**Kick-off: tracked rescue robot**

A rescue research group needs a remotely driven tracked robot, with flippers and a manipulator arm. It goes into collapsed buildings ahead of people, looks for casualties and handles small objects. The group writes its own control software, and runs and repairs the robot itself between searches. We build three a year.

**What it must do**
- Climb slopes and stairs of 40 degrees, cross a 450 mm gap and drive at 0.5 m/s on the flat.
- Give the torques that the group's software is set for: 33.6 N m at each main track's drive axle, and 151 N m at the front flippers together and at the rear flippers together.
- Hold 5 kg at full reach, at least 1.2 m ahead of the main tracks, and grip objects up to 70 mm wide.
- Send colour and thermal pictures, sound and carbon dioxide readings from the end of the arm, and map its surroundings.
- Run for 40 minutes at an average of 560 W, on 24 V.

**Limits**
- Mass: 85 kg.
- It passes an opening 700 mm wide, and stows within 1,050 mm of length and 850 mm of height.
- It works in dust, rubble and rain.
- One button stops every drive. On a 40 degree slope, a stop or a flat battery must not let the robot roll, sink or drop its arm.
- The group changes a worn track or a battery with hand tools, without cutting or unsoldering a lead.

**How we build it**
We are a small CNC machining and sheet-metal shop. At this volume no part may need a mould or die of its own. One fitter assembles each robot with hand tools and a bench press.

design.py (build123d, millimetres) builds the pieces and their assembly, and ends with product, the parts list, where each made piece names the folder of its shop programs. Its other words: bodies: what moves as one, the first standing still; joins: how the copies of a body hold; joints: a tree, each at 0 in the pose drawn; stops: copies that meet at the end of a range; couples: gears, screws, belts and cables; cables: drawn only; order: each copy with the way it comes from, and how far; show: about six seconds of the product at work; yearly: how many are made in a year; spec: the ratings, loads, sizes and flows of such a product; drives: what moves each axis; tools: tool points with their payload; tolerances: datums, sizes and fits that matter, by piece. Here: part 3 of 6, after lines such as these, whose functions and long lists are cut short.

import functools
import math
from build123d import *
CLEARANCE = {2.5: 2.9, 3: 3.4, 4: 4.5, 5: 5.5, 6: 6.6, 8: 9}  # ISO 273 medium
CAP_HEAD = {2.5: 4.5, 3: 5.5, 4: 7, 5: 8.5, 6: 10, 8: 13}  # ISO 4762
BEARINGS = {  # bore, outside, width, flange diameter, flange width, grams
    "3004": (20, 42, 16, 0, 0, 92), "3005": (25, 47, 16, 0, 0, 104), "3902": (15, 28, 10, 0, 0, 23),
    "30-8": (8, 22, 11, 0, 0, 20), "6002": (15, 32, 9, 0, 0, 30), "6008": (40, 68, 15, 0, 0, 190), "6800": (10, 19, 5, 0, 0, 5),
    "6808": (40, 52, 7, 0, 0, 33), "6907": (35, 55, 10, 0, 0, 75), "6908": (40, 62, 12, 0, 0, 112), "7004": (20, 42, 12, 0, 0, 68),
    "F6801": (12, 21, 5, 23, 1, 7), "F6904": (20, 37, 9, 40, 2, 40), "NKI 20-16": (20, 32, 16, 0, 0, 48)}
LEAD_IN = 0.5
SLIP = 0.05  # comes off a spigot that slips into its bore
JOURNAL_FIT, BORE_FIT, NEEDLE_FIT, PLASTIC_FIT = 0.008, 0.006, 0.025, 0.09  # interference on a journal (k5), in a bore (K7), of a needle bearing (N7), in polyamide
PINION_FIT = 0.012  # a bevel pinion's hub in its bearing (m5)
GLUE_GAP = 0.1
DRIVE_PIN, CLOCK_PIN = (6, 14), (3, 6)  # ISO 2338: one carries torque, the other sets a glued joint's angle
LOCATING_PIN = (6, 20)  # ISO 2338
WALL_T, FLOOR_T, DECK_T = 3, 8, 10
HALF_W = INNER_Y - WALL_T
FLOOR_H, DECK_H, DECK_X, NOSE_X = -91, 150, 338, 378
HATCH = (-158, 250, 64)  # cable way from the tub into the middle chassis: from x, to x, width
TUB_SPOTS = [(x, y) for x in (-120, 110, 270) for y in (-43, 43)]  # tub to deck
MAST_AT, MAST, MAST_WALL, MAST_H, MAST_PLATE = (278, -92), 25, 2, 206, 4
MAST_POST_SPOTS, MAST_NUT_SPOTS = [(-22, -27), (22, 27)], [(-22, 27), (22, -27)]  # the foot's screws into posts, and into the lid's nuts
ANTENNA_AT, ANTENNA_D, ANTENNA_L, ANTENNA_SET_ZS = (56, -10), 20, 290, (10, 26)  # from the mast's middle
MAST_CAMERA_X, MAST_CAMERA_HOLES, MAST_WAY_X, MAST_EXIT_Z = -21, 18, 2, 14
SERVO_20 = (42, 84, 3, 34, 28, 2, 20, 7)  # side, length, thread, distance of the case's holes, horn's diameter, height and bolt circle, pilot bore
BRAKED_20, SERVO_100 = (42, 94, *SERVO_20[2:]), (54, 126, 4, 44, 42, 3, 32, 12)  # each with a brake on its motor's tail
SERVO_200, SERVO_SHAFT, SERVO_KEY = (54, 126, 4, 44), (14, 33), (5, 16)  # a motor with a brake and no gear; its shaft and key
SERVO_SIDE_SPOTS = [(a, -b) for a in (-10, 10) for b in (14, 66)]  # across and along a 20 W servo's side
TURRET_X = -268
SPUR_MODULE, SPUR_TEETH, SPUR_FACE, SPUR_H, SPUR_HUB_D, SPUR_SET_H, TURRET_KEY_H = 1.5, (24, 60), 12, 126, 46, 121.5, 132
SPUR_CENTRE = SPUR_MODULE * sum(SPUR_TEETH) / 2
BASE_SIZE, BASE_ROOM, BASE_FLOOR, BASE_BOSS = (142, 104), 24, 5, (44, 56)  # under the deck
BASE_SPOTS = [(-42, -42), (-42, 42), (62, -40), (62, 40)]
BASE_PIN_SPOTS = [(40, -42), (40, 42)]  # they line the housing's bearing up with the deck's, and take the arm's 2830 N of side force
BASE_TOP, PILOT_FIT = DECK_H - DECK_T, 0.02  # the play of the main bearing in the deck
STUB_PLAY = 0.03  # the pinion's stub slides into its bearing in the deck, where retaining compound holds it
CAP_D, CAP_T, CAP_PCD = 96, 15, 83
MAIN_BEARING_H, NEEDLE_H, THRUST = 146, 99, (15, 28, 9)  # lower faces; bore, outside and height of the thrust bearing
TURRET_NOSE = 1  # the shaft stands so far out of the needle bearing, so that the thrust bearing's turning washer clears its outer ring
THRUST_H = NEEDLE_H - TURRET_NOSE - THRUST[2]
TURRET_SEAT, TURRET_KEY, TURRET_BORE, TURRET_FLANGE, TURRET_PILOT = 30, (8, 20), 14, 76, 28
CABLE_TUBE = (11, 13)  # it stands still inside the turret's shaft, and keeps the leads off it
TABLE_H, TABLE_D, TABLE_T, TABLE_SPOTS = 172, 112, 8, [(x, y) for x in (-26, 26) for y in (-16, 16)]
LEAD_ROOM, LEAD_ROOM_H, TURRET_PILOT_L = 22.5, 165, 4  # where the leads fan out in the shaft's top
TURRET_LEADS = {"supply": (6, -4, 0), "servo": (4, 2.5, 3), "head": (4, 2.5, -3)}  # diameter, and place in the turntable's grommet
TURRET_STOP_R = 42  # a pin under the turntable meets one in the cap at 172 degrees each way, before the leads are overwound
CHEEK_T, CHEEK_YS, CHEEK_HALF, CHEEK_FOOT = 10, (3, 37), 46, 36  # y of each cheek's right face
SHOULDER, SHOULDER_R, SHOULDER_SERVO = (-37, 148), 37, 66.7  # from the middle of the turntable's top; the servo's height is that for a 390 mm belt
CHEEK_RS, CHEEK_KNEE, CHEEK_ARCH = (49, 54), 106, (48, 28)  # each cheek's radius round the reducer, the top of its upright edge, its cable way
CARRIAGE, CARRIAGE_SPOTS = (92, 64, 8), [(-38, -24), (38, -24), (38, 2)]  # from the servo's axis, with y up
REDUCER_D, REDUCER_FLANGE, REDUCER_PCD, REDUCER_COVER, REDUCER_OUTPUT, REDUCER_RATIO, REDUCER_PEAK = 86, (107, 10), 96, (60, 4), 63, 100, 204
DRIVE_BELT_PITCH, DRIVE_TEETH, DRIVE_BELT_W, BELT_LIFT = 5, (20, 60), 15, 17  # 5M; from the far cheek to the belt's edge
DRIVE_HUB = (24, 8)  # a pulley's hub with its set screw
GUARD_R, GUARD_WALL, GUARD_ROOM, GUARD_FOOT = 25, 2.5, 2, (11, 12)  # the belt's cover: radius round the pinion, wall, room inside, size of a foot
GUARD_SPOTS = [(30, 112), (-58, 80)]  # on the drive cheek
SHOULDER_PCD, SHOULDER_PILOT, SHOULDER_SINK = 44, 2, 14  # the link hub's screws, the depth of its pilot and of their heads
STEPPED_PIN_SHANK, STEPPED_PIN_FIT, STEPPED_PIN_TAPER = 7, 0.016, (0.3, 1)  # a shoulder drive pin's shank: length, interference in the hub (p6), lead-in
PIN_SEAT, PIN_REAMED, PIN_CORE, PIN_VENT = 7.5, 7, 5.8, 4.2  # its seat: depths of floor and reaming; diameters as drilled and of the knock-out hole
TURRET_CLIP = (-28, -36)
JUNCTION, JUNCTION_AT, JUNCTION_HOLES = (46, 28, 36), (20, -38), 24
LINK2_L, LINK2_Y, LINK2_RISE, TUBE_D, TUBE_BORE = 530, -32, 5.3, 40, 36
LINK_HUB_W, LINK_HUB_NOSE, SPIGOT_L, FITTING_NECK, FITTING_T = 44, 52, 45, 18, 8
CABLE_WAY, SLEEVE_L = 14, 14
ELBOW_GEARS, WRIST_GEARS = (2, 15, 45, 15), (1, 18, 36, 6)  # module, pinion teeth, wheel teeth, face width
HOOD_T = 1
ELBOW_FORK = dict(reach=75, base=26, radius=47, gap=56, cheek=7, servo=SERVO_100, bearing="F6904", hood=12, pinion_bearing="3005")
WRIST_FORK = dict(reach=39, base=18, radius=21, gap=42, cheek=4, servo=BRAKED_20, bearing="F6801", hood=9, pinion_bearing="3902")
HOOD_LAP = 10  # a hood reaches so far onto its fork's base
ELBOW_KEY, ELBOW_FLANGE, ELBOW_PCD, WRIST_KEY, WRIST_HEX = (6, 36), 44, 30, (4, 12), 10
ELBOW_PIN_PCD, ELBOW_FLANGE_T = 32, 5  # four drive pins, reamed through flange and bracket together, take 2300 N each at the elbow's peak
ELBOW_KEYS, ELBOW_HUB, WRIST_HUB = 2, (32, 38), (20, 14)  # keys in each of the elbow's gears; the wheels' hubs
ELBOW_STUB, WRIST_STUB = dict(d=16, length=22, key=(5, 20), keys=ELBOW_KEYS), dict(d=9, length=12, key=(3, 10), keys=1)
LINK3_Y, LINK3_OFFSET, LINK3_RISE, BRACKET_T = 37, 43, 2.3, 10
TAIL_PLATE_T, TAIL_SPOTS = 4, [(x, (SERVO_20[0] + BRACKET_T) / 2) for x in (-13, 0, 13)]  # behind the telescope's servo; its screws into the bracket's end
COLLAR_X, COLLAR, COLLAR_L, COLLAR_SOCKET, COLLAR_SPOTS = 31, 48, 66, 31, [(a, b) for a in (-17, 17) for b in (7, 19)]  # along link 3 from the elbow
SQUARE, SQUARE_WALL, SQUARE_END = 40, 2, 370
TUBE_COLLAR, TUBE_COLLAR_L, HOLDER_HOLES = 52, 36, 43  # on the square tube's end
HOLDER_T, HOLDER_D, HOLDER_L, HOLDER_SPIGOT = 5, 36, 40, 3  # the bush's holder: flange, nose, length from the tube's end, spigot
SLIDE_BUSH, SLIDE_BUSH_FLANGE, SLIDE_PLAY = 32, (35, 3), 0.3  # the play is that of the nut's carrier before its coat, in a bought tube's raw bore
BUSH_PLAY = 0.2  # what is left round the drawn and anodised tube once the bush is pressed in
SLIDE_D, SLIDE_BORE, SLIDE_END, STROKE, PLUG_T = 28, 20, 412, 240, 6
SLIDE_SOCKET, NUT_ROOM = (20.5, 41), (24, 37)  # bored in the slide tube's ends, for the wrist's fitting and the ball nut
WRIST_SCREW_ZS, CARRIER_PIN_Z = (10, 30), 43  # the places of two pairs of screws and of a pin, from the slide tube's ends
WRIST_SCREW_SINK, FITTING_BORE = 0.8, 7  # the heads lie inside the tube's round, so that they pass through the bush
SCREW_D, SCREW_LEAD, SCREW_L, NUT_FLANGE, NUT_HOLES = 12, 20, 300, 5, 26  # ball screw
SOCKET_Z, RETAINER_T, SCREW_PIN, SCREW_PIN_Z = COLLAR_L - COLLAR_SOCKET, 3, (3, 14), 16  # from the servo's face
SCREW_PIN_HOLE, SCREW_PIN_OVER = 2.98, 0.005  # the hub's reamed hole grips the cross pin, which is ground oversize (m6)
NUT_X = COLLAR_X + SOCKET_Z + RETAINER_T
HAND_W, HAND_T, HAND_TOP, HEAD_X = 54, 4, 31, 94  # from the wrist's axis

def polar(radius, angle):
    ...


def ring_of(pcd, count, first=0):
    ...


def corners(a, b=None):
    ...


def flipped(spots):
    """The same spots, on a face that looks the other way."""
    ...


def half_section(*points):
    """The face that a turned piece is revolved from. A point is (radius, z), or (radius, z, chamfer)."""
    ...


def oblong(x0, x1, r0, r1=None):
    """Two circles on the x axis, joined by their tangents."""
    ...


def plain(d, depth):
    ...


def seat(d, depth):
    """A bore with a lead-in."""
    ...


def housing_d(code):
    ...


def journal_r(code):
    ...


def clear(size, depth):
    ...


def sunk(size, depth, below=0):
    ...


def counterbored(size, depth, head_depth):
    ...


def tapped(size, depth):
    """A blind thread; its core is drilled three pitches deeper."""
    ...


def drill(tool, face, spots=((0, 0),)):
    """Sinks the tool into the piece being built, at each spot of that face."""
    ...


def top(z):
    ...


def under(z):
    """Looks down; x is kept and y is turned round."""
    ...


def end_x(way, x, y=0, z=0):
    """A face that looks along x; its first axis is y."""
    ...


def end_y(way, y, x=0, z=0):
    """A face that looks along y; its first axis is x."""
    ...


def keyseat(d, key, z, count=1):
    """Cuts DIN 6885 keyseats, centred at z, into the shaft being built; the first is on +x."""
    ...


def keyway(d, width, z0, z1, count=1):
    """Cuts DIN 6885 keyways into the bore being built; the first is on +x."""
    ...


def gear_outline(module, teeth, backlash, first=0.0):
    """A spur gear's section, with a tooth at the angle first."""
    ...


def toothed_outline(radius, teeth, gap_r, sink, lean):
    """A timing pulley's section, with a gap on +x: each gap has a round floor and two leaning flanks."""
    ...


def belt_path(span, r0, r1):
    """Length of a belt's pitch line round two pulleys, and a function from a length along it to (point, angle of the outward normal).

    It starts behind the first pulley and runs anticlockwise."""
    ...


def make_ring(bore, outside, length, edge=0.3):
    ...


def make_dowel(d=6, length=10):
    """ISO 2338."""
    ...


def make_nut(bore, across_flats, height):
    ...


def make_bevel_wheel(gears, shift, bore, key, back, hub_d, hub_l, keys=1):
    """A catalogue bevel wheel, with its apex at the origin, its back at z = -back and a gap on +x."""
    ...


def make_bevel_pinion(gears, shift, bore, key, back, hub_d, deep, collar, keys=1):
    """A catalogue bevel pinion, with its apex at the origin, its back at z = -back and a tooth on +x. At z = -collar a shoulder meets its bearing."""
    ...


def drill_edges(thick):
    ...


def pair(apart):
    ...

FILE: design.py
def make_mast_foot():
    with BuildPart() as part:
        with BuildSketch():
            RectangleRounded(60, 68, 7)
            with Locations((ANTENNA_AT[0] - 13, ANTENNA_AT[1])):
                RectangleRounded(54, 28, 12)
            with Locations((0, 2 * MAST)):
                SlotCenterToCenter(4 * MAST, MAST_PLATE, rotation=90, mode=Mode.SUBTRACT)  # it drains the mast onto the lid
        extrude(amount=MAST_PLATE)
        drill(clear(4, MAST_PLATE), top(MAST_PLATE), MAST_POST_SPOTS + MAST_NUT_SPOTS)
        drill(plain(16, MAST_PLATE), top(MAST_PLATE), [ANTENNA_AT])
    return part.part


def make_mast_top():
    with BuildPart() as part:
        with BuildSketch():
            with Locations((-4, 0)):
                RectangleRounded(56, 44, 6)
            with Locations((ANTENNA_AT[0] - 12, ANTENNA_AT[1] + 4)):
                RectangleRounded(64, 46, 16)
        extrude(amount=MAST_PLATE)
        drill(plain(12, MAST_PLATE), top(MAST_PLATE), [(MAST_WAY_X, 0)])
        drill(plain(ANTENNA_D + 1, MAST_PLATE), top(MAST_PLATE), [ANTENNA_AT])
        drill(clear(3, MAST_PLATE), top(MAST_PLATE), [(MAST_CAMERA_X, y) for y, _ in pair(MAST_CAMERA_HOLES)])
    return part.part


def make_antenna_collar():
    with BuildPart() as part:
        add(make_ring(ANTENNA_D + 0.4, 30, 32, 1))
        drill(plain(5, 10), end_x(1, 15), [(0, z) for z in ANTENNA_SET_ZS])
    return part.part


def make_antenna():
    """It stands on an N socket with a 5/8 inch thread."""
    with BuildPart() as part:
        revolve(half_section((0, -14), (7.9, -14), (7.9, 0), (ANTENNA_D / 2, 0), (ANTENNA_D / 2, ANTENNA_L, 2), (0, ANTENNA_L)), Axis.Z)
    return part.part


def make_antenna_nut():
    return make_nut(15.8, 19, 4)


def make_grommet():
    """It grips a plate that lies from z = 0 up, and the camera's 3 mm lead."""
    with BuildPart() as part:
        revolve(half_section((1.5, -1.5), (6.8, -1.5, 0.7), (6.8, 0), (6, 0), (6, MAST_PLATE), (8, MAST_PLATE), (8, MAST_PLATE + 1.5, 0.7), (1.5, MAST_PLATE + 1.5)), Axis.Z)
    return part.part


def make_mast_camera():
    """It looks toward -x from its foot."""
    with BuildPart() as part:
        Box(14, 28, 14, align=(Align.CENTER, Align.CENTER, Align.MIN))
        with Locations((2, 0, 28)):
            Box(26, 28, 28)
        fillet(part.edges().filter_by(Axis.X).group_by(Axis.Z)[-1], 5)
        extrude(end_x(-1, -11, z=28) * Face(Wire.make_circle(7)), amount=10)
        drill(plain(3, 9), under(0), [(0, y) for y, _ in pair(MAST_CAMERA_HOLES)])
    return part.part


# ================================================================ arm: servos
def servo_holes(side, length, size, apart, *_):
    """The faces and spots of a servo case's tapped holes."""
    return [(top(0), corners(apart)), (under(-length), corners(apart))] + [(end_y(-1, -side / 2), SERVO_SIDE_SPOTS)] * (length == SERVO_20[1])


def make_servo(side, length, size, apart, horn, *rest):
    """Gear, motor, brake and controller sections behind the face at z = 0. The bus sockets are on +x."""
    with BuildPart() as part:
        Box(side, side, length, align=(Align.CENTER, Align.CENTER, Align.MAX))
        chamfer(part.edges().filter_by(Axis.Z), 2)
        with BuildSketch(top(-0.3 * length), top(-0.7 * length)):
            Rectangle(side, side)
            RectangleRounded(side - 1, side - 1, 4, mode=Mode.SUBTRACT)
        extrude(amount=0.8, mode=Mode.SUBTRACT)
        with Locations((side / 2, -7, 13 - length), (side / 2, 7, 13 - length)):
            Box(4, 11, 7, mode=Mode.SUBTRACT)
        drill(plain(horn + 0.1, 8), top(0))
        for face, spots in servo_holes(side, length, size, apart):
            drill(plain(size, 2.5 * size), face, spots)
    return part.part


def make_horn(side, length, size, apart, horn, proud, pcd, pilot):
    with BuildPart() as part:
        revolve(half_section((0, -8), (horn / 2, -8), (horn / 2, proud, 0.3), (0, proud)), Axis.Z)
        drill(plain(pilot, 3), top(proud))
        drill(plain(size, 2.25 * size + 0.5), top(proud), ring_of(pcd, 4))
    return part.part


def make_servo_motor():
    return make_servo(*SERVO_200, SERVO_SHAFT[0])


def make_keyed_shaft(root, end, key_z):
    with BuildPart() as part:
        revolve(half_section((0, root), (SERVO_SHAFT[0] / 2, root), (SERVO_SHAFT[0] / 2, end, LEAD_IN), (0, end)), Axis.Z)
        keyseat(SERVO_SHAFT[0], SERVO_KEY, key_z)
    return part.part


def make_servo_motor_shaft():
    return make_keyed_shaft(-8, SERVO_SHAFT[1], DRIVE_KEY_Z)


def horn_foot(servo, thick, radius=0):
    """The points of a turned piece that lies on a servo's horn, at z = 0."""
    pilot, r = (servo[7] - SLIP) / 2, radius or servo[4] / 2
    return [(0, -2), (pilot, -2, 0.3), (pilot, 0), (r, 0), (r, thick)]


def make_horn_stub(servo, d, length, key, keys):
    """It passes a servo's torque to a pinion that runs in a bearing of its own."""
    thick = servo[2] + 1
    with BuildPart() as part:
        revolve(half_section(*horn_foot(servo, thick), (d / 2, thick), (d / 2, thick + length, LEAD_IN), (0, thick + length)), Axis.Z)
        drill(sunk(servo[2], thick), top(thick), ring_of(servo[6], 4))
        keyseat(d, key, thick + length / 2, keys)
    return part.part


# ================================================================ arm: base and turret
BASE_UNDER = BASE_TOP - BASE_ROOM - BASE_FLOOR
PINION_H = BASE_UNDER + SERVO_20[5]
SPUR_HUB_H = BASE_TOP - BASE_ROOM + 1


def make_deck():
    """Its underside is z = 0."""
    with BuildPart() as part:
        with BuildSketch():
            Rectangle(2 * DECK_X, 2 * HALF_W)
            with Locations(((HATCH[0] + HATCH[1]) / 2, 0)):
                RectangleRounded(HATCH[1] - HATCH[0], HATCH[2], 16, mode=Mode.SUBTRACT)
        extrude(amount=DECK_T)
        drill_edges(DECK_T)
        drill(plain(5, DECK_T), top(DECK_T), TUB_SPOTS)
        drill(seat(BEARINGS["6008"][1] + PILOT_FIT, DECK_T), under(0), [(TURRET_X, 0)])
        drill(plain(LOCATING_PIN[0], DECK_T), under(0), [(TURRET_X + x, y) for x, y in BASE_PIN_SPOTS])
        drill(seat(housing_d("6800"), BEARINGS["6800"][2]), under(0), [(TURRET_X + SPUR_CENTRE, 0)])
        drill(plain(16, BEARINGS["6800"][2] + 1), under(0), [(TURRET_X + SPUR_CENTRE, 0)])
        drill(sunk(5, DECK_T), under(0), [(TURRET_X + x, y) for x, y in ring_of(CAP_PCD, 4, 45)])
        drill(sunk(5, DECK_T), top(DECK_T), [(TURRET_X + x, y) for x, y in BASE_SPOTS])
    return part.part


def make_base_housing():
    """It hangs under the deck."""
    with BuildPart() as part:
        with BuildSketch(top(BASE_UNDER)):
            with Locations(((BASE_SIZE[0] - BASE_SIZE[1]) / 2, 0)):
                RectangleRounded(*BASE_SIZE, 10)
        extrude(amount=BASE_ROOM + BASE_FLOOR)
        extrude(top(BASE_TOP - BASE_BOSS[1]) * Face(Wire.make_circle(BASE_BOSS[0] / 2)), amount=BASE_BOSS[1] - BASE_ROOM)
        with BuildSketch(top(BASE_TOP)):
            Circle(48.5)
            with Locations((SPUR_CENTRE - 6, 0)):
                RectangleRounded(60, 48, 6.5)
        extrude(amount=-BASE_ROOM, mode=Mode.SUBTRACT)
        floor = top(BASE_TOP - BASE_ROOM)
        drill(seat(BEARINGS["NKI 20-16"][1] - NEEDLE_FIT, BASE_TOP - BASE_ROOM - NEEDLE_H), floor)
        drill(plain(THRUST[1] + 0.2, BASE_TOP - BASE_ROOM - THRUST_H), floor)
        drill(seat(CABLE_TUBE[1] + GLUE_GAP, BASE_BOSS[1]), under(BASE_TOP - BASE_BOSS[1]))
        drill(plain(SERVO_20[4] + 4, BASE_FLOOR), floor, [(SPUR_CENTRE, 0)])
        drill(sunk(3, BASE_FLOOR), floor, [(SPUR_CENTRE + x, y) for x, y in corners(SERVO_20[3])])
        drill(tapped(5, 13), top(BASE_TOP), BASE_SPOTS)
        drill(plain(LOCATING_PIN[0], BASE_ROOM + BASE_FLOOR), top(BASE_TOP), BASE_PIN_SPOTS)
    return part.part


def make_base_cap():
    outside, width = housing_d("6008"), BEARINGS["6008"][2]
    deep = MAIN_BEARING_H + width - DECK_H
    with BuildPart() as part:
        revolve(half_section((outside / 2, 0, LEAD_IN), (CAP_D / 2, 0, LEAD_IN), (CAP_D / 2, CAP_T, 2), (26, CAP_T), (26, deep + 1), (31, deep + 1), (31, deep),
                             (outside / 2, deep)), Axis.Z)
        drill(tapped(5, 9.5), under(0), ring_of(CAP_PCD, 4, 45))
        drill(plain(LOCATING_PIN[0], CAP_T), top(CAP_T), [(0, -TURRET_STOP_R)])
    return part.part


def make_turret_shaft():
    """z is the height h. The cable tube stands in it."""
    journal, main, bore = journal_r("NKI 20-16"), journal_r("6008"), TURRET_BORE / 2
    room, nose, end = LEAD_ROOM / 2, NEEDLE_H - TURRET_NOSE, TABLE_H + TURRET_PILOT_L
    shoulder, seated = NEEDLE_H + BEARINGS["NKI 20-16"][2], MAIN_BEARING_H + BEARINGS["6008"][2]
    with BuildPart() as part:
        revolve(half_section((bore, nose), (journal, nose, LEAD_IN), (journal, shoulder), (11.5, shoulder), (11.5, SPUR_HUB_H),
                             ((TURRET_SEAT - SLIP) / 2, SPUR_HUB_H, LEAD_IN),
                             ((TURRET_SEAT - SLIP) / 2, MAIN_BEARING_H + 0.2), (main, MAIN_BEARING_H + 0.2, LEAD_IN), (main, seated),
                             (24, seated), (24, TABLE_H - 6), (TURRET_FLANGE / 2, TABLE_H - 6, LEAD_IN), (TURRET_FLANGE / 2, TABLE_H),
                             ((TURRET_PILOT - SLIP) / 2, TABLE_H), ((TURRET_PILOT - SLIP) / 2, end, LEAD_IN),
                             (room, end, LEAD_IN), (room, LEAD_ROOM_H), (bore, LEAD_ROOM_H)), Axis.Z)
        keyseat(TURRET_SEAT, TURRET_KEY, TURRET_KEY_H)
        drill(plain(5, 6), top(TABLE_H), TABLE_SPOTS)
    return part.part


def make_turret_gear():
    """z is the height h; there is a gap on +x."""
    with BuildPart() as part:
        extrude(top(SPUR_H) * gear_outline(SPUR_MODULE, SPUR_TEETH[1], 0.08, 180 / SPUR_TEETH[1]), amount=SPUR_FACE, dir=(0, 0, 1))
        revolve(half_section((0, SPUR_HUB_H), (SPUR_HUB_D / 2, SPUR_HUB_H, LEAD_IN), (SPUR_HUB_D / 2, MAIN_BEARING_H, LEAD_IN), (0, MAIN_BEARING_H)), Axis.Z)
        drill(seat(TURRET_SEAT, MAIN_BEARING_H - SPUR_HUB_H), top(MAIN_BEARING_H))
        keyway(TURRET_SEAT, TURRET_KEY[0], SPUR_HUB_H, MAIN_BEARING_H)
        drill(plain(14, SPUR_FACE), top(SPUR_H + SPUR_FACE), ring_of(63, 8))
        drill(plain(5, 10), end_x(-1, -SPUR_HUB_D / 2, z=SPUR_SET_H))
    return part.part

def make_turret_pinion():
    """It stands on the servo's horn, with a tooth on +x; its stub runs in the deck."""
    low, end = SPUR_H - PINION_H, BASE_TOP + BEARINGS["6800"][2] - 0.5 - PINION_H
    stub = (BEARINGS["6800"][0] - STUB_PLAY) / 2
    with BuildPart() as part:
        revolve(half_section(*horn_foot(SERVO_20, low, 15), (stub, low), (stub, end, LEAD_IN), (0, end)), Axis.Z)
        extrude(top(low) * gear_outline(SPUR_MODULE, SPUR_TEETH[0], 0.08), amount=SPUR_FACE, dir=(0, 0, 1))
        drill(counterbored(3, low + SPUR_FACE, 6), top(low + SPUR_FACE), ring_of(SERVO_20[6], 4))
    return part.part


def make_thrust_washer(upper):
    return make_ring(THRUST[0], THRUST[1] - 0.4, 3) if upper else make_ring(THRUST[0] + 1, THRUST[1], THRUST[2] - 3)


def make_cable_tube():
    """z is the height h."""
    with BuildPart() as part:
        with BuildSketch(top(BASE_TOP - BASE_BOSS[1])):
            Circle(CABLE_TUBE[1] / 2)
            Circle(CABLE_TUBE[0] / 2, mode=Mode.SUBTRACT)
        extrude(amount=LEAD_ROOM_H - 1 - BASE_TOP + BASE_BOSS[1])
    return part.part


def make_turret_grommet():
    """It shuts the turntable's bore, whose top is z = 0, and grips the leads. It is split, so that their plugs need not pass through it."""
    r, rim, deep = TURRET_PILOT / 2 + 0.7, TURRET_PILOT / 2 + 2, TABLE_T - TURRET_PILOT_L - 0.2
    with BuildPart() as part:
        revolve(half_section((0, -deep), (r, -deep, 1), (r, 0), (rim, 0), (rim, 2, 1), (0, 2)), Axis.Z)
        for d, *spot in TURRET_LEADS.values():
            drill(plain(d, TABLE_T), top(2), [tuple(spot)])
    return part.part


CHEEK_SPOTS = [(x, y - CHEEK_T / 2) for x in (-CHEEK_FOOT, CHEEK_FOOT) for y in CHEEK_YS]
JUNCTION_SPOTS = [(JUNCTION_AT[0] + x - 4, JUNCTION_AT[1]) for x, _ in pair(JUNCTION_HOLES)]


def make_turntable():
    with BuildPart() as part:
        revolve(half_section((TURRET_PILOT / 2, 0, LEAD_IN), (TABLE_D / 2, 0, LEAD_IN), (TABLE_D / 2, TABLE_T, 1), (TURRET_PILOT / 2, TABLE_T, 1)), Axis.Z)
        drill(clear(5, TABLE_T), top(TABLE_T), TABLE_SPOTS)
        drill(plain(DRIVE_PIN[0], TABLE_T), top(TABLE_T), [(0, TURRET_STOP_R)])
        drill(sunk(5, TABLE_T), under(0), flipped(CHEEK_SPOTS))
        drill(sunk(3, TABLE_T), under(0), flipped(JUNCTION_SPOTS))
        drill(sunk(4, TABLE_T), under(0), flipped([TURRET_CLIP]))
    return part.part


def tangent_spot(centre, radius, spot, way):
    """Where a line from the spot touches the circle."""
    line = Vector(*spot) - Vector(*centre)
    touch = Vector(*centre) + Vector(*polar(radius, math.degrees(math.atan2(line.Y, line.X) + way * math.acos(radius / line.length))))
    return touch.X, touch.Y


def make_cheek(radius):
    """Its foot is y = 0. The reducer lies in its bore, the shoulder servo in its window, and the leads pass under its arch."""
    knee = (CHEEK_HALF, CHEEK_KNEE)
    with BuildPart() as part:
        with BuildSketch() as sketch:
            Polygon((-CHEEK_HALF, 0), (CHEEK_HALF, 0), knee, tangent_spot(SHOULDER, radius, knee, 1), tangent_spot(SHOULDER, radius, (-CHEEK_HALF, 0), -1), align=None)
            fillet(sketch.vertices().sort_by_distance(knee)[0], 12)
            with Locations(SHOULDER):
                Circle(radius)
            with Locations((0, SHOULDER_SERVO)):
                RectangleRounded(SERVO_200[0] + 2, SERVO_200[0] + 6, 3, mode=Mode.SUBTRACT)
            RectangleRounded(CHEEK_ARCH[0], 2 * CHEEK_ARCH[1], 10, mode=Mode.SUBTRACT)
        extrude(amount=CHEEK_T)
        drill(seat(REDUCER_D + SLIP, CHEEK_T), under(0), flipped([SHOULDER]))
        drill(tapped(5, 14), end_y(-1, 0, z=CHEEK_T / 2), pair(2 * CHEEK_FOOT))
    return part.part


REDUCER_SPOTS = ring_of(REDUCER_PCD, 8, 22.5)


def make_turret_cheek():
    blank = make_cheek(CHEEK_RS[0])
    with BuildPart() as part:
        add(blank)
        drill(plain(5, CHEEK_T), top(CHEEK_T), [(x, SHOULDER_SERVO + y) for x, y in CARRIAGE_SPOTS[:1]])
    return part.part


def make_drive_cheek():
    """It carries the reducer's flange, the servo's carriage and the belt's cover."""
    blank = make_cheek(CHEEK_RS[1])
    with BuildPart() as part:
        add(blank)
        drill(plain(5, CHEEK_T), top(CHEEK_T), [(x, SHOULDER_SERVO + y) for x, y in CARRIAGE_SPOTS] + [(SHOULDER[0] + x, SHOULDER[1] + y) for x, y in REDUCER_SPOTS])
        drill(plain(4, CHEEK_T), top(CHEEK_T), GUARD_SPOTS)
    return part.part


def make_servo_carriage():
    """It lies on the cheek at z = 0, with y down, and is clamped in its slots once the belt is tight."""
    with BuildPart() as part:
        with BuildSketch():
            RectangleRounded(*CARRIAGE[:2], 4)
            with Locations(*flipped(CARRIAGE_SPOTS)):
                SlotCenterToCenter(4, CLEARANCE[5], rotation=90, mode=Mode.SUBTRACT)
            with Locations((SHOULDER[0], SHOULDER_SERVO - SHOULDER[1])):
                Circle(REDUCER_FLANGE[0] / 2 + 2, mode=Mode.SUBTRACT)
            Circle(DRIVE_HUB[0] / 2 + 1, mode=Mode.SUBTRACT)
        extrude(amount=CARRIAGE[2])
        drill(sunk(4, CARRIAGE[2]), top(CARRIAGE[2]), corners(SERVO_200[3]))
    return part.part


# Along the reducer and the servo, z runs to the robot's right from the drive cheek's face.
DRIVE_RS = [teeth * DRIVE_BELT_PITCH / math.tau for teeth in DRIVE_TEETH]
DRIVE_SPAN = math.hypot(SHOULDER[0], SHOULDER[1] - SHOULDER_SERVO)
DRIVE_KEY_Z, PULLEY_ENDS = BELT_LIFT + DRIVE_BELT_W / 2 - 1, (BELT_LIFT - 0.5, BELT_LIFT + DRIVE_BELT_W + 0.5)
PINION_SET_Z, PULLEY_SET_Z = PULLEY_ENDS[0] - 1 - DRIVE_HUB[1] / 2, PULLEY_ENDS[1] + DRIVE_HUB[1] / 2
OUTPUT_Z = LINK2_Y + LINK_HUB_W / 2 - SHOULDER_PILOT - CHEEK_YS[1]
REDUCER_NOSE, OUTPUT_L = CHEEK_YS[0] - CHEEK_T - 2 - CHEEK_YS[1], 24


def make_shoulder_reducer():
    """The case, with the circular spline and the outer ring of the cross-roller bearing."""
    (flange, thick), (cover, high) = REDUCER_FLANGE, REDUCER_COVER
    with BuildPart() as part:
        revolve(half_section((0, REDUCER_NOSE), (REDUCER_D / 2, REDUCER_NOSE, 1), (REDUCER_D / 2, 0), (flange / 2, 0), (flange / 2, thick, LEAD_IN), (cover / 2, thick),
                             (cover / 2, thick + high, LEAD_IN), (0, thick + high)), Axis.Z)
        drill(plain(REDUCER_OUTPUT + 0.1, OUTPUT_Z + OUTPUT_L - REDUCER_NOSE), under(REDUCER_NOSE))
        drill(plain(SERVO_SHAFT[0] + 0.1, thick + high - REDUCER_NOSE), top(thick + high))
        drill(clear(5, thick), top(thick), REDUCER_SPOTS)
    return part.part


def make_shoulder_reducer_output():
    with BuildPart() as part:
        revolve(half_section((0, OUTPUT_Z), (REDUCER_OUTPUT / 2, OUTPUT_Z, LEAD_IN), (REDUCER_OUTPUT / 2, OUTPUT_Z + OUTPUT_L), (0, OUTPUT_Z + OUTPUT_L)), Axis.Z)
        drill(plain(8, 16), under(OUTPUT_Z), ring_of(SHOULDER_PCD, 4, 45))
        drill(plain(DRIVE_PIN[0], DRIVE_PIN[1] / 2), under(OUTPUT_Z), pair(SHOULDER_PCD))
    return part.part


def make_shoulder_reducer_input():
    """The wave generator's shaft."""
    return make_keyed_shaft(OUTPUT_Z + OUTPUT_L + 0.5, PULLEY_ENDS[1] + DRIVE_HUB[1], DRIVE_KEY_Z)


def make_shoulder_pinion():
    """A catalogue 5M pulley with two flanges."""
    start, end = PULLEY_ENDS
    with BuildPart() as part:
        extrude(top(start) * toothed_outline(DRIVE_RS[0] - 0.57, DRIVE_TEETH[0], 1.45, 0.7, 6), amount=end - start, dir=(0, 0, 1))
        with Locations((0, 0, start - 0.5), (0, 0, end + 0.5)):
            Cylinder(18, 1)
        with Locations((0, 0, PINION_SET_Z)):
            Cylinder(DRIVE_HUB[0] / 2, DRIVE_HUB[1])
        drill(seat(SERVO_SHAFT[0], end + 1), under(start - 1 - DRIVE_HUB[1]))
        keyway(SERVO_SHAFT[0], SERVO_KEY[0], 0, end + 1)
        drill(plain(4, DRIVE_HUB[0] / 2), end_x(-1, -DRIVE_HUB[0] / 2, z=PINION_SET_Z))
    return part.part


def make_shoulder_pulley():
    start, end = PULLEY_ENDS
    with BuildPart() as part:
        extrude(top(start) * toothed_outline(DRIVE_RS[1] - 0.57, DRIVE_TEETH[1], 1.45, 0.7, 6), amount=end - start, dir=(0, 0, 1))
        with BuildSketch(top(end)):
            Circle(DRIVE_RS[1] - 7)
            Circle(DRIVE_HUB[0] / 2, mode=Mode.SUBTRACT)
        extrude(amount=-11, mode=Mode.SUBTRACT)
        with Locations((0, 0, PULLEY_SET_Z)):
            Cylinder(DRIVE_HUB[0] / 2, DRIVE_HUB[1])
        drill(seat(SERVO_SHAFT[0], end + DRIVE_HUB[1]), under(start))
        keyway(SERVO_SHAFT[0], SERVO_KEY[0], 0, end + DRIVE_HUB[1])
        drill(plain(4, DRIVE_HUB[0] / 2), end_x(-1, -DRIVE_HUB[0] / 2, z=PULLEY_SET_Z))
    return part.part


def make_shoulder_belt():
    small, large = DRIVE_RS
    length, at = belt_path(DRIVE_SPAN, large, small)
    spots = [at(k * DRIVE_BELT_PITCH) for k in range(round(length / DRIVE_BELT_PITCH))]
    with BuildPart() as part:
        with BuildSketch():
            add(oblong(0, DRIVE_SPAN, large + 1.1, small + 1.1))
            add(oblong(0, DRIVE_SPAN, large - 0.57, small - 0.57), mode=Mode.SUBTRACT)
            with Locations(*(Location(p, angle) * Pos(-1.1, 0) for p, angle in spots if p.length > large + 3 and (p - Vector(DRIVE_SPAN, 0)).length > small + 3)):
                SlotOverall(3, 2.6)
        extrude(amount=DRIVE_BELT_W)
    return part.part


GUARD_FEET = [(x - SHOULDER[0], SHOULDER[1] - y) for x, y in GUARD_SPOTS]


def make_belt_cover():
    """It shuts the shoulder's belt in: its rim follows the cheek, the reducer's flange and the carriage, wherever that is set. y is down.."""
    servo, r = (-SHOULDER[0], SHOULDER[1] - SHOULDER_SERVO), CHEEK_RS[1]
    along, inside = Rot(0, 0, math.degrees(math.atan2(servo[1], servo[0]))), PULLEY_ENDS[1] + 1 + GUARD_ROOM
    boss, boss_h = DRIVE_HUB[0] / 2 + GUARD_ROOM, PULLEY_ENDS[1] + DRIVE_HUB[1] + GUARD_ROOM
    with BuildPart() as part:
        extrude(along * oblong(0, DRIVE_SPAN, r, GUARD_R), amount=inside + GUARD_WALL, dir=(0, 0, 1))
        fillet(part.edges().group_by(Axis.Z)[-1], 4)
        revolve(half_section((0, 0), (boss + GUARD_WALL, 0), (boss + GUARD_WALL, boss_h + GUARD_WALL, 1.5), (0, boss_h + GUARD_WALL)), Axis.Z)
        with BuildSketch():
            for foot in GUARD_FEET:
                with Locations(Location(foot, math.degrees(math.atan2(servo[1] / 2 - foot[1], servo[0] / 2 - foot[0])))):
                    add(oblong(0, 16, GUARD_FOOT[0] / 2))
        extrude(amount=GUARD_FOOT[1])
        extrude(along * oblong(0, DRIVE_SPAN, r - GUARD_WALL, GUARD_R - GUARD_WALL), amount=inside, dir=(0, 0, 1), mode=Mode.SUBTRACT)
        drill(plain(2 * boss, boss_h), under(0))
        drill(plain(2 * r + 1, REDUCER_FLANGE[1] + 0.2), under(0))
        drill(plain(CAP_HEAD[5] + 0.5, REDUCER_FLANGE[1] + 5.5), under(0), REDUCER_SPOTS)
        with Locations(servo):
            Box(CARRIAGE[0] + 1, CARRIAGE[1] + 5, 2 * (CARRIAGE[2] + 0.2), mode=Mode.SUBTRACT)
        drill(clear(4, GUARD_FOOT[1]), top(GUARD_FOOT[1]), GUARD_FEET)
    return part.part


def make_end_washer():
    with BuildPart() as part:
        revolve(half_section((0, 0), (15, 0), (15, 5, 1), (0, 5)), Axis.Z)
        drill(sunk(6, 5), top(5))
    return part.part


# ================================================================ arm: link 2 and elbow
FITTING_X = LINK2_L - ELBOW_FORK["reach"] - SERVO_100[1]
TUBE_END = FITTING_X - FITTING_T - FITTING_NECK
CLOCK_PIN_XS = (LINK_HUB_NOSE + SPIGOT_L / 2, TUBE_END - SPIGOT_L / 2)  # in line on the tube's right side
HUB_WAY, FITTING_WAY = LINK_HUB_NOSE - 8.5, TUBE_END + FITTING_NECK / 2  # where the cables enter and leave link 2


def make_link_hub():
    """x runs along link 2, and +z is the robot's left. It is screwed and pinned to the reducer's output."""
    nose, half = (LINK_HUB_NOSE, LINK_HUB_W / 2), LINK_HUB_W / 2
    touch = tangent_spot((0, 0), SHOULDER_R, nose, 1)
    with BuildPart() as part:
        with BuildSketch():
            Circle(SHOULDER_R)
            Polygon((nose[0], -nose[1]), nose, touch, (touch[0], -touch[1]), align=None)
        extrude(amount=half, both=True)
        extrude(end_x(1, LINK_HUB_NOSE) * Face(Wire.make_circle((TUBE_BORE - GLUE_GAP) / 2)), amount=SPIGOT_L)
        drill(seat(REDUCER_OUTPUT + SLIP, SHOULDER_PILOT), under(-half))
        drill(plain(26, LINK_HUB_W - 6), under(-half))  # lightening
        drill(counterbored(8, LINK_HUB_W, SHOULDER_SINK), top(half), ring_of(SHOULDER_PCD, 4, 45))
        for tool in (seat(DRIVE_PIN[0], PIN_REAMED), plain(PIN_CORE, PIN_SEAT), plain(PIN_VENT, LINK_HUB_W)):
            drill(tool, under(SHOULDER_PILOT - half), pair(SHOULDER_PCD))
        drill(plain(28, SPIGOT_L + 16), end_x(1, LINK_HUB_NOSE + SPIGOT_L))
        drill(plain(CABLE_WAY, 32), end_y(-1, -SHOULDER_R, HUB_WAY))
        drill(plain(CLOCK_PIN[0], TUBE_D / 2), under(-TUBE_D / 2), [(CLOCK_PIN_XS[0], 0)])
    return part.part


def make_shoulder_drive_pin():
    """Its shank is pressed into the link's hub, and its nose slips into a 6 H7 hole of the reducer's output.."""
    (d, length), (taper, lead) = DRIVE_PIN, STEPPED_PIN_TAPER
    shank, nose = (d + STEPPED_PIN_FIT) / 2, (d - SLIP) / 2
    with BuildPart() as part:
        revolve(half_section((0, 0), (shank - taper, 0), (shank, lead), (shank, STEPPED_PIN_SHANK), (nose, STEPPED_PIN_SHANK), (nose, length, LEAD_IN), (0, length)), Axis.Z)
    return part.part


def make_cable_sleeve():
    return make_ring(CABLE_WAY - 3, CABLE_WAY + 0.2, SLEEVE_L)


def make_upper_tube():
    """z = 0 lies on the link's hub; the robot's right is -y."""
    with BuildPart() as part:
        add(make_ring(TUBE_BORE, TUBE_D, TUBE_END - LINK_HUB_NOSE, 0.2))
        for x in CLOCK_PIN_XS:
            drill(plain(CLOCK_PIN[0], TUBE_D / 2), end_y(-1, -TUBE_D / 2, z=x - LINK_HUB_NOSE))
    return part.part


def make_tube_fitting(servo, thick, neck, neck_d, spigot_d, spigot_l, bore):
    """It is screwed to the back of a servo at z = 0, and its spigot goes into a tube."""
    with BuildPart() as part:
        with BuildSketch():
            RectangleRounded(servo[0], servo[0], 4)
        extrude(amount=thick)
        revolve(half_section((0, thick), *([(neck_d / 2, thick), (neck_d / 2, thick + neck)] if neck else []), (spigot_d / 2, thick + neck),
                             (spigot_d / 2, thick + neck + spigot_l, LEAD_IN), (0, thick + neck + spigot_l)), Axis.Z)
        drill(plain(bore, thick + neck + spigot_l), under(0))
        drill(clear(servo[2], thick), top(thick), corners(servo[3]))
    return part.part


def make_elbow_fitting():
    """It is glued into the upper tube."""
    blank = make_tube_fitting(SERVO_100, FITTING_T, FITTING_NECK, TUBE_D, TUBE_BORE - GLUE_GAP, SPIGOT_L - 5, 30)
    with BuildPart() as part:
        add(blank)
        drill(plain(CABLE_WAY, TUBE_D / 2), end_x(1, TUBE_D / 2, z=FITTING_X - FITTING_WAY))
        drill(plain(CLOCK_PIN[0], TUBE_D / 2), end_y(-1, -TUBE_D / 2, z=FITTING_X - CLOCK_PIN_XS[1]))
    return part.part


def make_wrist_fitting():
    """Four screws hold it in the slide tube, so that the hand and the bush come off. At the drive's 2880 N the tube's wall bears 48 MPa."""
    blank = make_tube_fitting(SERVO_20, PLUG_T, 0, 0, SLIDE_SOCKET[0] - SLIP, SLIDE_SOCKET[1] - 1, FITTING_BORE)
    with BuildPart() as part:
        add(blank)
        for way in (-1, 1):
            drill(plain(4, SLIDE_D / 2), end_y(way, way * SLIDE_D / 2, z=PLUG_T), [(0, -way * z) for z in WRIST_SCREW_ZS])
    return part.part


def hood_spots(way, reach, base, radius, hood, **_):
    """The face of a fork that a hood's end lies on, and its two screws."""
    return end_y(way, way * radius, base - reach - HOOD_LAP / 2), [(0, -hood), (0, hood)]


def make_fork(reach, base, radius, gap, cheek, servo, bearing, hood, pinion_bearing):
    """The joint's axis is z, and its servo lies behind x = -reach. The base holds the pinion's bearing."""
    floor, (_, outside, width, *_) = base - reach, BEARINGS[pinion_bearing]
    with BuildPart() as part:
        with BuildSketch():
            Circle(radius)
            Polygon((0, radius), (floor - HOOD_LAP, radius), (-reach, servo[0] / 2), (-reach, -servo[0] / 2), (floor - HOOD_LAP, -radius), (0, -radius), align=None)
        extrude(amount=gap / 2 + cheek, both=True)
        with Locations((floor, 0, 0)):
            Box(2 * reach, 3 * radius, gap, align=(Align.MIN, Align.CENTER, Align.CENTER), mode=Mode.SUBTRACT)
        drill(seat(housing_d(pinion_bearing), width), end_x(1, floor))
        drill(plain(round(0.88 * outside), base), end_x(1, floor))
        drill(plain(servo[4] + 2, base - width - 1.5), end_x(-1, -reach))
        drill(clear(servo[2], base), end_x(-1, -reach), corners(servo[3]))
        for way, side in ((1, top(gap / 2 + cheek)), (-1, under(-gap / 2 - cheek))):
            drill(seat(housing_d(bearing), cheek), side)
            drill(tapped(2.5, 4), *hood_spots(way, reach, base, radius, hood))
    return part.part


def make_hood(reach, base, radius, gap, cheek, hood, **_):
    """A rolled strip that closes a fork."""
    with BuildPart() as part:
        with BuildSketch():
            for grow, mode in ((HOOD_T, Mode.ADD), (0, Mode.SUBTRACT)):
                Circle(radius + grow, mode=mode)
                Rectangle(reach - base + HOOD_LAP, 2 * (radius + grow), align=(Align.MAX, Align.CENTER), mode=mode)
        extrude(amount=gap / 2 + cheek, both=True)
        for way in (-1, 1):
            drill(clear(2.5, HOOD_T), *hood_spots(way, reach, base, radius + HOOD_T, hood))
    return part.part


def make_elbow_fork():
    return make_fork(**ELBOW_FORK)


def make_wrist_fork():
    return make_fork(**WRIST_FORK)


def make_elbow_hood():
    return make_hood(**ELBOW_FORK)


def make_wrist_hood():
    return make_hood(**WRIST_FORK)


def make_elbow_stub():
    return make_horn_stub(SERVO_100, **ELBOW_STUB)


def make_wrist_stub():
    return make_horn_stub(SERVO_20, **WRIST_STUB)


def make_fork_pinion(gears, shift, stub, reach, base, servo, pinion_bearing, **_):
    """Its hub is the journal, and reaches back to the stub's flange."""
    back = reach - servo[5] - servo[2] - 1
    return make_bevel_pinion(gears, shift, stub["d"], stub["key"][0], back, BEARINGS[pinion_bearing][0] + PINION_FIT, stub["length"] + 0.5, reach - base, stub["keys"])


def make_elbow_pinion():
    return make_fork_pinion(ELBOW_GEARS, 0.35, ELBOW_STUB, **ELBOW_FORK)


def make_elbow_wheel():
    return make_bevel_wheel(ELBOW_GEARS, 0.35, BEARINGS["F6904"][0], ELBOW_KEY[0], ELBOW_FORK["gap"] / 2, *ELBOW_HUB, ELBOW_KEYS)


def make_wrist_pinion():
    return make_fork_pinion(WRIST_GEARS, 0.25, WRIST_STUB, **WRIST_FORK)


def make_wrist_wheel():
    return make_bevel_wheel(WRIST_GEARS, 0.25, BEARINGS["F6801"][0], WRIST_KEY[0], WRIST_FORK["gap"] / 2, *WRIST_HUB)


def make_elbow_spacer():
    """With the wheel's hub it fills the fork, so that the end screw's pull passes the bearings' balls by."""
    return make_ring(BEARINGS["F6904"][0] + 0.1, 25, ELBOW_FORK["gap"] - ELBOW_HUB[1])


def make_wrist_spacer():
    return make_ring(BEARINGS["F6801"][0] + 0.1, 15, WRIST_FORK["gap"] - WRIST_HUB[1])


ELBOW_OUT = ELBOW_FORK["gap"] / 2 + BEARINGS["F6904"][2]  # outer face of each bearing
ELBOW_SEAT = ELBOW_OUT + 1 + BRACKET_T
ELBOW_BACK = -ELBOW_SEAT - ELBOW_FLANGE_T
ELBOW_KEY_Z, WRIST_KEY_Z = (1 + key[1] / 2 - fork["gap"] / 2 for key, fork in ((ELBOW_KEY, ELBOW_FORK), (WRIST_KEY, WRIST_FORK)))


def make_elbow_shaft():
    """z = 0 is the middle of link 2; the flange lies on the forearm's bracket."""
    r = BEARINGS["F6904"][0] / 2
    with BuildPart() as part:
        revolve(half_section((0, ELBOW_BACK), (ELBOW_FLANGE / 2, ELBOW_BACK, LEAD_IN), (ELBOW_FLANGE / 2, -ELBOW_SEAT), (r, -ELBOW_SEAT),
                             (r, ELBOW_OUT - 0.5, LEAD_IN), (0, ELBOW_OUT - 0.5)), Axis.Z)
        drill(sunk(5, ELBOW_FLANGE_T), under(ELBOW_BACK), ring_of(ELBOW_PCD, 4, 45))
        drill(plain(DRIVE_PIN[0], ELBOW_FLANGE_T), under(ELBOW_BACK), ring_of(ELBOW_PIN_PCD, 4))
        keyseat(2 * r, ELBOW_KEY, ELBOW_KEY_Z, ELBOW_KEYS)
        drill(tapped(6, 14), top(ELBOW_OUT - 0.5))
    return part.part


def make_elbow_shim():
    return make_ring(20, 28, 1, 0.1)


def make_wrist_shim():
    return make_ring(12, 18, 1, 0.1)


def make_wide_washer():
    return make_ring(5.3, 15, 1.2, 0.1)


# ================================================================ arm: telescope
BRACKET_COLLAR_SPOTS = [(COLLAR_X + b, LINK3_OFFSET + a) for a, b in COLLAR_SPOTS]


def make_forearm_bracket():
    """x runs along link 3 from the elbow; the servo lies on its top and the collar in its step."""
    back, front, low, high, r = COLLAR_X - BRAKED_20[1], NUT_X + 1, LINK3_OFFSET - 22, LINK3_OFFSET + COLLAR / 2 + 1, 24
    with BuildPart() as part:
        with BuildSketch() as sketch:
            Polygon((front, low - 3), (front, high), (back, high - 4), (back, low), tangent_spot((0, 0), r, (back, low), 1),
                    tangent_spot((0, 0), r, (front, low - 3), -1), align=None)
            fillet([v for v in sketch.vertices() if v.Y > 10], 5)
            Circle(r)
        extrude(amount=BRACKET_T)
        with BuildSketch(top(BRACKET_T)):
            with Locations((COLLAR_X, LINK3_OFFSET - COLLAR / 2 - 7)):
                RectangleRounded(60, 80, 6.5, align=(Align.MIN, Align.MIN))
        extrude(amount=(SERVO_20[0] - COLLAR) / 2, mode=Mode.SUBTRACT)
        drill(seat(BEARINGS["F6904"][0], BRACKET_T), top(BRACKET_T))
        drill(plain(5, BRACKET_T), top(BRACKET_T), ring_of(ELBOW_PCD, 4, 45))
        drill(plain(DRIVE_PIN[0], BRACKET_T), top(BRACKET_T), ring_of(ELBOW_PIN_PCD, 4))
        drill(tapped(3, 8), end_x(-1, back, LINK3_OFFSET, BRACKET_T / 2), [(a, 0) for a, _ in TAIL_SPOTS])
        drill(sunk(5, BRACKET_T), under(0), flipped(BRACKET_COLLAR_SPOTS))
    return part.part


def make_tail_plate():
    """It lies on the tail of the telescope's servo and on the end of the bracket, at z = 0; the bracket is on +y."""
    with BuildPart() as part:
        with BuildSketch():
            with Locations((0, BRACKET_T / 2)):
                RectangleRounded(BRAKED_20[0], BRAKED_20[0] + BRACKET_T, 2)
        extrude(amount=TAIL_PLATE_T)
        drill(sunk(3, TAIL_PLATE_T), top(TAIL_PLATE_T), corners(BRAKED_20[3]) + TAIL_SPOTS)
    return part.part


SCREW_BEARING_Z = SOCKET_Z - BEARINGS["30-8"][2]


def make_forearm_collar():
    """z runs along link 3 from the servo's face; the bracket is on -y."""
    with BuildPart() as part:
        with BuildSketch():
            RectangleRounded(COLLAR, COLLAR, 2)
        extrude(amount=COLLAR_L)
        with BuildSketch(top(COLLAR_L)):
            RectangleRounded(SQUARE + 2 * GLUE_GAP, SQUARE + 2 * GLUE_GAP, 4.1)
        extrude(amount=-COLLAR_SOCKET, mode=Mode.SUBTRACT)
        chamfer(part.faces().sort_by(Axis.Z)[-1].inner_wires()[0].edges(), LEAD_IN)
        drill(plain(SERVO_20[4] + 2, SCREW_BEARING_Z - 2), under(0))
        drill(seat(housing_d("30-8"), BEARINGS["30-8"][2]), top(SOCKET_Z))
        drill(tapped(3, 6), top(SOCKET_Z), corners(NUT_HOLES))
        drill(plain(18, COLLAR_L), under(0))
        drill(tapped(5, 10.5), end_y(-1, -COLLAR / 2), COLLAR_SPOTS)
        drill(plain(7, COLLAR), end_x(1, COLLAR / 2, z=SCREW_PIN_Z))  # the way in and out for the hub's pin
    return part.part


def make_bearing_retainer():
    """With the collar's shoulder it holds the ball screw's bearing both ways."""
    with BuildPart() as part:
        with BuildSketch():
            RectangleRounded(35, 35, 4)
            Circle(9, mode=Mode.SUBTRACT)
        extrude(amount=RETAINER_T)
        drill(sunk(3, RETAINER_T), top(RETAINER_T), corners(NUT_HOLES))
    return part.part


def make_cross_pin():
    return make_dowel(SCREW_PIN[0] + SCREW_PIN_OVER, SCREW_PIN[1])


def make_screw_hub():
    end, r = SCREW_BEARING_Z - SERVO_20[5], SCREW_PIN[1] / 2
    with BuildPart() as part:
        revolve(half_section(*horn_foot(SERVO_20, 4), (r, 4), (r, end, 0.3), (0, end)), Axis.Z)
        drill(seat(BEARINGS["30-8"][0], 15), top(end))
        drill(clear(3, 4), top(4), ring_of(SERVO_20[6], 4))
        drill(plain(SCREW_PIN_HOLE, SCREW_PIN[1]), end_x(1, r, z=SCREW_PIN_Z - SERVO_20[5]))
    return part.part


def make_ball_screw():
    """z = 0 is the servo's face. Its journal is cross-drilled."""
    shoulder = SCREW_BEARING_Z + BEARINGS["30-8"][2]
    with BuildPart() as part:
        revolve(half_section((0, 10), (4, 10, LEAD_IN), (4, shoulder), (SCREW_D / 2, shoulder), (SCREW_D / 2, shoulder + SCREW_L, 1), (0, shoulder + SCREW_L)), Axis.Z)
        drill(plain(*SCREW_PIN), end_x(1, SCREW_PIN[1] / 2, z=SCREW_PIN_Z))
    return part.part


def make_ball_nut():
    with BuildPart() as part:
        with BuildSketch():
            RectangleRounded(35, 35, 4)
        extrude(amount=NUT_FLANGE)
        Cylinder(11.5, 40, align=(Align.CENTER, Align.CENTER, Align.MIN))
        drill(plain(SCREW_D + 0.1, 40), under(0))
        drill(sunk(3, NUT_FLANGE), under(0), corners(NUT_HOLES))
    return part.part


CARRIER, BUSH_X = SQUARE - 2 * SQUARE_WALL - SLIDE_PLAY, SQUARE_END - HOLDER_SPIGOT - SLIDE_BUSH_FLANGE[1]
CARRIER_L, SLIDE_L = BUSH_X - STROKE - NUT_X - NUT_FLANGE, SLIDE_END - NUT_X - NUT_FLANGE


def make_nut_carrier():
    """It slides in the square tube, and meets the bush at the end of the stroke; the two then guide the slide over 96 mm."""
    with BuildPart() as part:
        with BuildSketch():
            RectangleRounded(CARRIER, CARRIER, 3)
        extrude(amount=CARRIER_L)
        chamfer(part.edges().group_by(Axis.Z)[-1], LEAD_IN)
        drill(seat(SLIDE_D + GLUE_GAP, CARRIER_L), top(CARRIER_L))
        drill(tapped(3, 8), under(0), corners(NUT_HOLES))
        drill(plain(CLOCK_PIN[0], CARRIER / 2), end_y(1, CARRIER / 2, z=CARRIER_PIN_Z))
    return part.part


def make_forearm_tube():
    with BuildPart() as part:
        with BuildSketch():
            RectangleRounded(SQUARE, SQUARE, 4)
            RectangleRounded(SQUARE - 2 * SQUARE_WALL, SQUARE - 2 * SQUARE_WALL, 4 - SQUARE_WALL, mode=Mode.SUBTRACT)
        extrude(amount=SQUARE_END - COLLAR_X - SOCKET_Z)
    return part.part


def make_cable_tie():
    """It lies round the square tube and the two cables on its top."""
    with BuildPart() as part:
        with BuildSketch():
            for grow, mode in ((1, Mode.ADD), (0, Mode.SUBTRACT)):
                RectangleRounded(SQUARE + 2 * grow, SQUARE + 2 * grow, 4 + grow, mode=mode)
                with Locations((SQUARE / 2, 6)):
                    RectangleRounded(11.4 + 2 * grow, 12 + 2 * grow, 3 + grow, mode=mode)
            with Locations((0, SQUARE / 2 + 2.5)):
                Rectangle(6, 4)
        extrude(amount=3.6)
    return part.part


def wrist_screw_faces(radius, end):
    """A face for each screw of the wrist's fitting, where the slide tube ends at z = end."""
    return [end_y(way, way * radius, z=end - z) for way in (-1, 1) for z in WRIST_SCREW_ZS]


def make_slide_tube():
    with BuildPart() as part:
        with BuildSketch():
            Circle(SLIDE_D / 2)
            Circle(SLIDE_BORE / 2, mode=Mode.SUBTRACT)
        extrude(amount=SLIDE_L)
        drill(seat(*SLIDE_SOCKET), top(SLIDE_L))
        drill(plain(*NUT_ROOM), under(0))
        drill(plain(CLOCK_PIN[0], SLIDE_D / 2), end_y(1, SLIDE_D / 2, z=CARRIER_PIN_Z))
        for face in wrist_screw_faces(SLIDE_D / 2, SLIDE_L):
            drill(sunk(4, SLIDE_D / 2, WRIST_SCREW_SINK), face)
    return part.part


def make_tube_collar():
    """It is glued round the square tube's end, which is z = 0."""
    with BuildPart() as part:
        with BuildSketch():
            RectangleRounded(TUBE_COLLAR, TUBE_COLLAR, 5)
            RectangleRounded(SQUARE + 2 * GLUE_GAP, SQUARE + 2 * GLUE_GAP, 4.1, mode=Mode.SUBTRACT)
        extrude(amount=-TUBE_COLLAR_L)
        chamfer(part.faces().sort_by(Axis.Z)[0].inner_wires()[0].edges(), LEAD_IN)
        drill(tapped(3, 9), top(0), corners(HOLDER_HOLES))
    return part.part


def drill_screw_ways():
    """The ways in and out for the wrist fitting's screws."""
    for face in wrist_screw_faces(HOLDER_D / 2, SLIDE_END - SQUARE_END):
        drill(plain(9.5, HOLDER_D / 2), face)


def make_bush_holder():
    """It is screwed to the tube's collar at z = 0. With it off, the whole slide draws out for grease."""
    spigot = CARRIER / 2
    with BuildPart() as part:
        with BuildSketch():
            RectangleRounded(TUBE_COLLAR, TUBE_COLLAR, 5)
        extrude(amount=HOLDER_T)
        revolve(half_section((0, -HOLDER_SPIGOT), (spigot, -HOLDER_SPIGOT, LEAD_IN), (spigot, 0), (HOLDER_D / 2, 0), (HOLDER_D / 2, HOLDER_L, LEAD_IN), (0, HOLDER_L)), Axis.Z)
        drill(seat(SLIDE_BUSH - PLASTIC_FIT, HOLDER_SPIGOT + HOLDER_L), under(-HOLDER_SPIGOT))
        drill(clear(3, HOLDER_T), top(HOLDER_T), corners(HOLDER_HOLES))
        drill_screw_ways()
    return part.part


def make_slide_bush():
    """A liner in the holder; its flange is the stop at the end of the stroke. It is bored larger by all that the press fit closes it."""
    bore, start = (SLIDE_D + BUSH_PLAY + PLASTIC_FIT) / 2, BUSH_X - SQUARE_END
    with BuildPart() as part:
        revolve(half_section((bore, start, LEAD_IN), (SLIDE_BUSH_FLANGE[0] / 2, start), (SLIDE_BUSH_FLANGE[0] / 2, -HOLDER_SPIGOT), (SLIDE_BUSH / 2, -HOLDER_SPIGOT),
                             (SLIDE_BUSH / 2, HOLDER_L, LEAD_IN), (bore, HOLDER_L)), Axis.Z)
        drill_screw_ways()
    return part.part

# ================================================================ arm: hand and head
def make_wrist_shaft():
    r, end = BEARINGS["F6801"][0] / 2, HAND_W / 2 + HAND_T - 0.3
    with BuildPart() as part:
        revolve(half_section((0, -HAND_W / 2 + 0.2), (r, -HAND_W / 2 + 0.2), (r, HAND_W / 2 - 0.2), (0, HAND_W / 2 - 0.2)), Axis.Z)
        with BuildSketch():
            RegularPolygon((WRIST_HEX - SLIP) / 2, 6, major_radius=False)
        extrude(amount=end, both=True)
        keyseat(2 * r, WRIST_KEY, WRIST_KEY_Z)
        for face in (top(end), under(-end)):
            drill(tapped(5, 7.5), face)
    return part.part
